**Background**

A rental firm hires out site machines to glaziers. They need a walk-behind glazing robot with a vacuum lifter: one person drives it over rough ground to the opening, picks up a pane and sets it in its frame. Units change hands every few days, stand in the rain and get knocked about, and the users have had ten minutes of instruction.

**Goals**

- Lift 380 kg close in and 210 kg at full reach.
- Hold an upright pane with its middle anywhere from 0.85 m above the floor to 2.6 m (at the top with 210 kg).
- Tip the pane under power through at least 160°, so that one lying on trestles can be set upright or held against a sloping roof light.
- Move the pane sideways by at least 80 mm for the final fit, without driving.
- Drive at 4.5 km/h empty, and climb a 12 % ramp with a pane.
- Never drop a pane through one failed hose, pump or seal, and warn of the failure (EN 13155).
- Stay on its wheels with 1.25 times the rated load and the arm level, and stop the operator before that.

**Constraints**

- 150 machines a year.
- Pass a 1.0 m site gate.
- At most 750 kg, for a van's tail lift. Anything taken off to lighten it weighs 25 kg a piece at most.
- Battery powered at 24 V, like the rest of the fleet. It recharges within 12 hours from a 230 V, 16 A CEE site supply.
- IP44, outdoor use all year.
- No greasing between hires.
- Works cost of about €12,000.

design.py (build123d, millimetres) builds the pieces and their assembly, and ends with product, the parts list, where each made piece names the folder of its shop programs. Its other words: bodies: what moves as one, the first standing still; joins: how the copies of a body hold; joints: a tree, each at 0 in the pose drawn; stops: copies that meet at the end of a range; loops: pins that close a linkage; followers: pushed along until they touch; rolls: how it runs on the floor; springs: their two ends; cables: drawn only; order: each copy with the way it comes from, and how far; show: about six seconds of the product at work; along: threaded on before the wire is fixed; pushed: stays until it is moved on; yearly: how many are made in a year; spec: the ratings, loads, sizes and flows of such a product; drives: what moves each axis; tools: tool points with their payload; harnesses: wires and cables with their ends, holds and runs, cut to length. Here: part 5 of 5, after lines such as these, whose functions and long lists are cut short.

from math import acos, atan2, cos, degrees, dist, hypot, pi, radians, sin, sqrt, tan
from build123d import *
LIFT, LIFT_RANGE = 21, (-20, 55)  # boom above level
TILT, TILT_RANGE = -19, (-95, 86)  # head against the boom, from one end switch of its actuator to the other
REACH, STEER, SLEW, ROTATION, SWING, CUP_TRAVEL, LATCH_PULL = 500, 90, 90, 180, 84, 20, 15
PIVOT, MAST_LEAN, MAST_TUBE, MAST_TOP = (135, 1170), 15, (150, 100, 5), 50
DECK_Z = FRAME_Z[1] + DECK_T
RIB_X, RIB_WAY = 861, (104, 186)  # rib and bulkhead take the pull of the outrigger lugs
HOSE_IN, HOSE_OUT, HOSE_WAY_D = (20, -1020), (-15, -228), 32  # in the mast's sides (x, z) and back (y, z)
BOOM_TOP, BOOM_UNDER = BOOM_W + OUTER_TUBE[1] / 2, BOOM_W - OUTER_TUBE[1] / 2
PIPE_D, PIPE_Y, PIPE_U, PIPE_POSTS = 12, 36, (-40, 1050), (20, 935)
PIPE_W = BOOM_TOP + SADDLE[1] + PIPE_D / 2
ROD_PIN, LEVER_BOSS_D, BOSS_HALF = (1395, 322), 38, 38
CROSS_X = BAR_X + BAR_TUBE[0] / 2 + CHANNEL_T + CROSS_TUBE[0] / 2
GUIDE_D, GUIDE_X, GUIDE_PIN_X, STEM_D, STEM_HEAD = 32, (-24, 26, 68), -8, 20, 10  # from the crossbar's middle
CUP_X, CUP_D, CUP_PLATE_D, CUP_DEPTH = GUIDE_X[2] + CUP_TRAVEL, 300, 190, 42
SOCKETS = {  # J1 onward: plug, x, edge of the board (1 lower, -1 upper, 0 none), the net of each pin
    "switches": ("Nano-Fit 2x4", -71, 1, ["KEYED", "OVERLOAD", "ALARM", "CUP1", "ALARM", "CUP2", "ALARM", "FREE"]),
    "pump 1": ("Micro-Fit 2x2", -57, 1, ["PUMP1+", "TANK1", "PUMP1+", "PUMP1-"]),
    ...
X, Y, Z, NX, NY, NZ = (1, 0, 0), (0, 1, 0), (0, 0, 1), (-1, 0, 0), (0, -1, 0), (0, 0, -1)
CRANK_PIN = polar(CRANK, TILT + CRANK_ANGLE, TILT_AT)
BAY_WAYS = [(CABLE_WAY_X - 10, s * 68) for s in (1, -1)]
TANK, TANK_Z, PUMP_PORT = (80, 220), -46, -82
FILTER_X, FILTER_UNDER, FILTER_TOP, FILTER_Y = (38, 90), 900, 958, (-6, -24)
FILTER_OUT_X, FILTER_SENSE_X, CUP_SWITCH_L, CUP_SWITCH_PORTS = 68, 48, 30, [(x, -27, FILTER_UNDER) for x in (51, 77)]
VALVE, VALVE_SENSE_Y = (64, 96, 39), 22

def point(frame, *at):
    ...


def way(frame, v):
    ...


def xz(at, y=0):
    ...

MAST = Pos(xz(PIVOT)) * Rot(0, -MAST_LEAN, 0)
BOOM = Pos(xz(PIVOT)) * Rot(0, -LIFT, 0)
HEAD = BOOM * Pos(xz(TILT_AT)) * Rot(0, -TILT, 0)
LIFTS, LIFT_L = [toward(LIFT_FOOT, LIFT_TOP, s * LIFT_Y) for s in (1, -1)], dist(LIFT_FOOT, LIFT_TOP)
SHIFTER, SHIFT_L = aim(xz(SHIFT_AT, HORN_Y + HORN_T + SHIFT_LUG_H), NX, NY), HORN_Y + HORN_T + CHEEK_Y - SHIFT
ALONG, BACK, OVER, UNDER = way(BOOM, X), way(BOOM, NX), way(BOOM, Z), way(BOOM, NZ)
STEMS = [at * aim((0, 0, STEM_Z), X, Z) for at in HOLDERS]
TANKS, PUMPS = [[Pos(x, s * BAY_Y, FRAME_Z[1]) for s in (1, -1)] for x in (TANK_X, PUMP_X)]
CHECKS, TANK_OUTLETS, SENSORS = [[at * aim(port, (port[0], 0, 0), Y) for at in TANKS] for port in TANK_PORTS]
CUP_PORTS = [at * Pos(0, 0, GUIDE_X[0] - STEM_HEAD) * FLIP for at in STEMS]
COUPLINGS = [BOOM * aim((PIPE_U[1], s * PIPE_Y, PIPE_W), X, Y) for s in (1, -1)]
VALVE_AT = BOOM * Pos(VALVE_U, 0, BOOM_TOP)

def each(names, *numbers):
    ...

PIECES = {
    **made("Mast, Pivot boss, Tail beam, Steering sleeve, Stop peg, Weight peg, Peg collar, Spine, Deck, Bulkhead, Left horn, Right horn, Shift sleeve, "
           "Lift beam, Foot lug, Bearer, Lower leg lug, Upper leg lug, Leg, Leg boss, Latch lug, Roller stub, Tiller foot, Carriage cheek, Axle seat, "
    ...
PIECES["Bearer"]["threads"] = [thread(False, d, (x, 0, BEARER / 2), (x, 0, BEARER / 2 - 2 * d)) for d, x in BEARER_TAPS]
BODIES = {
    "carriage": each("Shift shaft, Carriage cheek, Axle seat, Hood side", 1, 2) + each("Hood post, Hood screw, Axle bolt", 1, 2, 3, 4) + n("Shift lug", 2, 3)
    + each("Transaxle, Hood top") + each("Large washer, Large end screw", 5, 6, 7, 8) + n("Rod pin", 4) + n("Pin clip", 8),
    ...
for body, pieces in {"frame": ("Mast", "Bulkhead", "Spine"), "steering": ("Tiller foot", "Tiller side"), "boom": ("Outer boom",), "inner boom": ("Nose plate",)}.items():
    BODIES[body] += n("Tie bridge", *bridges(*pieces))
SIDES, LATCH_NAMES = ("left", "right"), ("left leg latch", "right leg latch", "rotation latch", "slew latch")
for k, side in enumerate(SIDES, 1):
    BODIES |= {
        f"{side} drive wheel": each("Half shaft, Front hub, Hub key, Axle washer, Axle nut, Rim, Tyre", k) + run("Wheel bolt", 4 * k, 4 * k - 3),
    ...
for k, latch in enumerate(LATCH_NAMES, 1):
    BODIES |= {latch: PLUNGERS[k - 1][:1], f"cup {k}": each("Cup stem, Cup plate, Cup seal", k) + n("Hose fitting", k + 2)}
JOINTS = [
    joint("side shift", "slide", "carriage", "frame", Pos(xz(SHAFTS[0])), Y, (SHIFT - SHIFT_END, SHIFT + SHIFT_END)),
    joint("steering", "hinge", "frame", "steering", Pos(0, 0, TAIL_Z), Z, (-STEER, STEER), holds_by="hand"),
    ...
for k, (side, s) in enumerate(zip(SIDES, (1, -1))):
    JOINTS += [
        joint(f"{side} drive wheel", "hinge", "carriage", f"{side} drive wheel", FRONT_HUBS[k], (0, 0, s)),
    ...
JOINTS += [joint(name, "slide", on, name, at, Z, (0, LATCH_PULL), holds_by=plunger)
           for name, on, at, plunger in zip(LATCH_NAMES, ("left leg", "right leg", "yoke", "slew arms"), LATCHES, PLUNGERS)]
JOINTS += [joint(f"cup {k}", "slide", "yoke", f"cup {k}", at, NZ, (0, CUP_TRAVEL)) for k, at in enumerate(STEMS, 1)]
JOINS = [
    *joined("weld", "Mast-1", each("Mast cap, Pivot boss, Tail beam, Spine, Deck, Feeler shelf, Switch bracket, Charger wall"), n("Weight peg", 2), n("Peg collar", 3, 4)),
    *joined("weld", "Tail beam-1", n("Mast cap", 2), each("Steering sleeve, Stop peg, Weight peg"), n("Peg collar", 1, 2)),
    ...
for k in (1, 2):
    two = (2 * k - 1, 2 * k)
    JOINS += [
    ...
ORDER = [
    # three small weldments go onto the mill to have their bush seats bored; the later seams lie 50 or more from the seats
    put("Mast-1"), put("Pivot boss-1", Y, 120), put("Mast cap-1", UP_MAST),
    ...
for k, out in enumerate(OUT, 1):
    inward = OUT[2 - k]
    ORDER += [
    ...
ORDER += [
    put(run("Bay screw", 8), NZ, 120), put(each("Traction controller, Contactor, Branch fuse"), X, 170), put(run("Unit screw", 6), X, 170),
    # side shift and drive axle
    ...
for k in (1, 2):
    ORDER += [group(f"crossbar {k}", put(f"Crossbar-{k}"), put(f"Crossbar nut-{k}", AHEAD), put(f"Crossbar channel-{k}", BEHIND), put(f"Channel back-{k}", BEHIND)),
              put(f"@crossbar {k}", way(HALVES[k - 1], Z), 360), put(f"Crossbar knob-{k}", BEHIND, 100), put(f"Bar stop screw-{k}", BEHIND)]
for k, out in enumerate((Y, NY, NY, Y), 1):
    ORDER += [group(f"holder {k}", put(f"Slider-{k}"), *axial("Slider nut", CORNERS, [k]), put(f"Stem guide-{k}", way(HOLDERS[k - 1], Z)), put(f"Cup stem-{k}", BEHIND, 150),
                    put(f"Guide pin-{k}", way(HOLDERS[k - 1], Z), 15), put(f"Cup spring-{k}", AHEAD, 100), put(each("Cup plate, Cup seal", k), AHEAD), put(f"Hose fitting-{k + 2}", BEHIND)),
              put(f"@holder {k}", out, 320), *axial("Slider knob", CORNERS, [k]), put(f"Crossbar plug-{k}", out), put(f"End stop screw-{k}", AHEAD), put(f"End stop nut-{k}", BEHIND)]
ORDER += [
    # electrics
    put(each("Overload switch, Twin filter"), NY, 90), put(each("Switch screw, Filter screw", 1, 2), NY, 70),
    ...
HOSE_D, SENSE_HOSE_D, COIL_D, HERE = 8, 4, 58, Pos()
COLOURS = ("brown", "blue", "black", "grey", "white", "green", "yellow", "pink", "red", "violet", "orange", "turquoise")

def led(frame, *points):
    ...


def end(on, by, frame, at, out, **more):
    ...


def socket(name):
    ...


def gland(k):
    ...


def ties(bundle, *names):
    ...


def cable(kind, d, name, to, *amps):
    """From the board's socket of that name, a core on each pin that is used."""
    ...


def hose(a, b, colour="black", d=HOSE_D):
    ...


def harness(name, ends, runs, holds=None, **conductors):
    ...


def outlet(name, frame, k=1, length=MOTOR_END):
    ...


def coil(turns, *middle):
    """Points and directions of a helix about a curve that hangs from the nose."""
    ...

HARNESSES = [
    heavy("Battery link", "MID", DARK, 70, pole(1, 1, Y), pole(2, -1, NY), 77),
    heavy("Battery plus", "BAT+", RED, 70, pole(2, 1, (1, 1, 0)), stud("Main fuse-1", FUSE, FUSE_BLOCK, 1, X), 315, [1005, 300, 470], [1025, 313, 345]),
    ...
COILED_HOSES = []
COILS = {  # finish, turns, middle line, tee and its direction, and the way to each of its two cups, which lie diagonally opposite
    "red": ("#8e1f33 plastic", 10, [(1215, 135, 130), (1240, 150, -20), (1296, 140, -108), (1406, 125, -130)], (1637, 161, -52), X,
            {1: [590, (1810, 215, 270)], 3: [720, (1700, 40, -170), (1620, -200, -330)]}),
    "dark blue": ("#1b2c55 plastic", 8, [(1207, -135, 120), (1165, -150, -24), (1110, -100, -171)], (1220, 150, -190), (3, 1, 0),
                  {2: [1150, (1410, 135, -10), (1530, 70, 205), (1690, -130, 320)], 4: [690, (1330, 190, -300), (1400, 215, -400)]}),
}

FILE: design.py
for k, (s, (colour, (finish, turns, middle, tee, along, cups))) in enumerate(zip((1, -1), COILS.items()), 1):
    pump, lift, filter_at = f"pump {k}", f"lift {k}", Pos(0, FILTER_Y[k - 1], 0)
    HARNESSES += [
        harness(f"Lift {k}", {lift: socket(lift), "motor": outlet("Lift", LIFTS[k - 1], k)},
                [[lift, (101, 109)[k - 1], "g", 450, [595, s * 45, 440], [635, s * 35, 520], [625, s * 35, 600], [648, s * 65, 635], "motor"]], {"g": gland(4 * k + 1)},
                cables=[cable("6x1.5 robot cable", 9.5, lift, "motor", 0.1, 0.1, 0.1, 10, 0.1, 10)]),
        harness(f"Pump {k}",
                {"a": socket(pump), "motor": end(f"Vacuum pump-{k}", "lead", PUMPS[k - 1], (-68, -s * 18, -62), NX), "switch": end(f"Vacuum switch-{k}", "lead", SENSORS[k - 1], (0, 0, 42), Z)},
                [{"via": ["a", 126, "g", 312, [490, s * 55, 340], [*BAY_WAYS[k - 1], DECK_Z], "fork", 215, f"bay {k}", 236, [800, s * 72, 156], [RIB_X, s * 96, 175], "motor"], "cover": "sleeve"},
                 ["fork", 80, [505, s * 105, 200], "switch"]],
                {"g": gland(7 * k - 6), "fork": {"at": [BAY_WAYS[0][0] + 4, s * 70, 215], "along": [1, 0, -2]}, **ties(6, f"bay {k}")},
                wires=[[net, f"a.{pin}", to, "0.75 mm2 " + COLOURS[pin - 1], amps]
                       for pin, (net, to, amps) in enumerate(zip(SOCKETS[pump][3], ("switch.1", "switch.2", "motor.1", "motor.2"), (0.1, 0.1, 2.5, 2.5)), 1)]),
        harness(f"Pump hose {k}", {"a": end(f"Vacuum pump-{k}", "fitting", PUMPS[k - 1], (PUMP_PORT, 0, TANK_Z), NX), "b": end(f"Check valve-{k}", "fitting", CHECKS[k - 1], (0, 0, 34), Z)},
                [["a", 64, "b"]], cables=[hose("a", "b")]),
        harness(f"Mast hose {k}", {"a": end(f"Hose fitting-{k}", "fitting", TANK_OUTLETS[k - 1], (0, 0, 20), Z), "b": end("Twin filter-1", "fitting", filter_at, (FILTER_X[1], 0, 926), X)},
                [["a", 1090, [470, s * 108, 180], *led(MAST, xz(HOSE_IN, s * 48), (25, s * 10, -960), (30, s * 8, -350), (-MAST_TUBE[0] / 2, HOSE_OUT[0] + s * 6, HOSE_OUT[1])), "b"]], cables=[hose("a", "b")]),
        harness(f"Pivot hose {k}",
                {"a": end("Twin filter-1", "fitting", filter_at, (FILTER_OUT_X, 0, FILTER_TOP), Z), "b": end("Vacuum valve-1", "fitting", VALVE_AT, (-VALVE[0] / 2 - 12, s * PIPE_Y, PIPE_W - BOOM_TOP), NX)},
                [["a", 530, [-10, s * 12 - 8, 1060], [-105, s * 15, 1130], [-130, s * 22, 1250], "b"]], cables=[hose("a", "b")]),
        harness(f"Sensing hose {k}",
                {"a": end("Twin filter-1", "fitting", filter_at, (FILTER_SENSE_X, 0, FILTER_TOP), Z),
                 "b": end("Vacuum valve-1", "fitting", VALVE_AT, (-VALVE[0] / 2 - 12, s * VALVE_SENSE_Y, PIPE_W - BOOM_TOP), NX)},
                [["a", 500, [-15, s * 8 - 8, 1045], [-100, s * 6, 1120], [-115, s * 10, 1240], "b"]], cables=[hose("a", "b", d=SENSE_HOSE_D)]),
        harness(f"Cup hoses {k}",
                {"tee": {"by": "splice", "at": point(BOOM, *tee), "along": way(BOOM, along), "body": "yoke"},
                 **{f"cup {j}": end(f"Hose fitting-{j + 2}", "fitting", CUP_PORTS[j - 1], (0, 0, 20), Z) for j in cups}},
                [["tee", length, *led(BOOM, *via), f"cup {j}"] for j, (length, *via) in cups.items()], cables=[hose("tee", f"cup {j}", colour) for j in cups]),
    ]
    COILED_HOSES.append({"d": HOSE_D, "finish": finish, "through": [
        ["boom", point(COUPLINGS[k - 1], 0, 0, 26), ALONG], *coil(turns, *middle), ["yoke", point(BOOM, *tee), way(BOOM, along)]]})

# With the boom level the overload switch trips at 400 drawn in and 216 run out; the machine would tip at 541 and 304.
# The brake holds 2200 N at the tyres, a loaded slope of 21 % where the drive climbs 16. The controller ramps down before it closes;
# the stop button applies it at once, and from 1.5 km/h the loaded tail then lifts 13 of the 200 that would tip the machine.
# A pane that is slewed square lies 368 from the boom's middle, inside the front tyres: it is carried above the battery box, or run out ahead of the wheels.
PAYLOAD = 380  # with the boom drawn in; 210 run out
TOOL_POINT = point(HEAD, CROSS_X + CUP_X + CUP_DEPTH, 0, 0)

product = {
    "name": "Walk-behind outdoor glazing robot, 380 kg",
    "yearly": 150,
    "pieces": PIECES,
    "bodies": BODIES,
    "joins": JOINS,
    "joints": JOINTS,
    "loops": [
        *[{"between": [f"{side} lift rod", "boom"], "at": point(at, LIFT_L, 0, 0), "axis": Y} for side, at in zip(SIDES, LIFTS)],
        {"between": ["shift rod", "carriage"], "at": point(SHIFTER, SHIFT_L, 0, 0), "axis": Z},
        {"between": ["link", "knuckle"], "at": point(BOOM, xz(CRANK_PIN)), "axis": Y},
        {"between": ["tilt rod", "link"], "at": point(BOOM, xz(ROD_PIN)), "axis": Y},
    ],
    "stops": [
        *[{"joint": "steering", "at": s * STEER, "between": ["Stop plate-1", "Stop peg-1"]} for s in (1, -1)],
        *[{"joint": "slew", "at": s * SLEW, "between": each("Slew stop screw, Slew sector")} for s in (1, -1)],
        *[{"joint": "rotation", "at": s * ROTATION, "between": ["Stop ring-1", f"Rotation stop screw-{k}"]} for k, s in ((1, 1), (2, -1))],
        *[{"joint": f"{side} leg", "at": SWING, "between": each("Latch lug, Upper leg lug", k)} for k, side in enumerate(SIDES, 1)],
        *[{"joint": f"cup {k}", "at": at, "between": each(f"{piece}, Stem guide", k)} for k in range(1, 5) for at, piece in ((0, "Cup stem"), (CUP_TRAVEL, "Cup plate"))],
    ],
    "followers": [{"joint": "stop ring", "between": ["Stop ring-1", "Rotation stop screw-3"], "pushed": True}],
    "springs": [{"copy": f"Cup spring-{k}", "from": ["yoke", point(at, 0, 0, GUIDE_X[1])], "to": [f"cup {k}", point(at, 0, 0, CUP_X)]} for k, at in enumerate(STEMS, 1)],
    "rolls": {"along": X, "wheels": [[f"{side} {axle} wheel", f"Tyre-{k + j}"] for j, axle in ((1, "drive"), (3, "rear")) for k, side in enumerate(SIDES)]},
    # Wheels: 3.8 N m at 62 A x 45 x 0.9, shared by the differential: 750 N of pull, and 1700 N at the controller's 140 A, a sixth of the loaded weight; 67 rpm are 5.2 km/h.
    # Lift: both actuators, 2 x 14 kN on a lever of 0.46 m as the robot stands; the payload asks 9 kN of each all through the range
    # Tilt: 25 kN x 0.094 m a radian as the robot stands. The lever is 0.085 to 0.104 up to 67 above the boom's line, and 0.075 at the upper end;
    # the payload asks 22 kN at most, with friction, wherever the boom stands. The end switches cut at 510 and 805 between the eyes, the first with the yoke 20 from the motor.
    # The links are free to 808; at 508.6 their cheeks meet the nose wall, with the yoke still 10 clear.
    "drives": [
        *[{"joint": f"{side} drive wheel", "by": ["Transaxle-1", f"Half shaft-{k}"], "rated": 77, "peak": 174, "speed": 400, "brake": True} for k, side in enumerate(SIDES, 1)],
        {"joint": "side shift", "by": ["Shift actuator tube-1", "Shift actuator rod-1"], "rated": 6000, "peak": 7500, "speed": 7, "brake": True},
        {"joint": "lift", "by": ["Lift actuator tube-1", "Lift actuator rod-1"], "rated": 12800, "peak": 16000, "speed": 0.75, "brake": True},
        {"joint": "telescope", "by": ["Telescope actuator tube-1", "Telescope actuator rod-1"], "rated": 6800, "peak": 8500, "speed": 12, "brake": True},
        {"joint": "tilt", "by": ["Tilt actuator tube-1", "Tilt actuator rod-1"], "rated": 2350, "peak": 2900, "speed": 2.7, "brake": True},
    ],
    "tools": [{"on": "Yoke hub-1", "at": TOOL_POINT, "payload_kg": PAYLOAD}],
    "order": ORDER,
    "harnesses": HARNESSES,
    "cables": COILED_HOSES,
    "show": [
        {"move": {"left leg latch": LATCH_PULL, "right leg latch": LATCH_PULL}, "seconds": 0.2},
        {"move": {"left leg": SWING, "right leg": SWING, "lift": -LIFT, "tilt": -TILT, "roll": 400}, "seconds": 1.5},
        {"move": {"left leg latch": 0, "right leg latch": 0, "telescope": 200, "side shift": 60}, "seconds": 0.8},
        {"move": {**{f"cup {k}": 12 for k in range(1, 5)}, "vacuum lever": 45, "rotation latch": LATCH_PULL, "slew latch": LATCH_PULL}, "seconds": 0.4},
        {"move": {**{f"cup {k}": 0 for k in range(1, 5)}, "telescope": 0, "rotation": 90, "slew": 60, "steering": 40}, "seconds": 1.2},
        {"move": {"rotation latch": 0, "slew": 0, "steering": 0, "side shift": 0}, "seconds": 0.8},
        {"move": {"slew latch": 0, "lift": 25, "tilt": -27, "telescope": REACH, "roll": 800}, "seconds": 1.8},
        {"move": {"tilt": 63}, "seconds": 1.0},
    ],
    # The flows' 0.75 bar lie below the air's pressure, and the air runs from the cups to the pumps
    "spec": {"grams": 610000, "size": [None, 830, None], "volts": 24, "ip": 44,
             "flows": [{"of": "air", "bar": 0.75, "in": point(VALVE_AT, -VALVE[0] / 2 - 10, s * PIPE_Y, PIPE_W - BOOM_TOP), "out": point(at, 0, 0, 24), "bore": 5} for s, at in zip((1, -1), COUPLINGS)]},
}
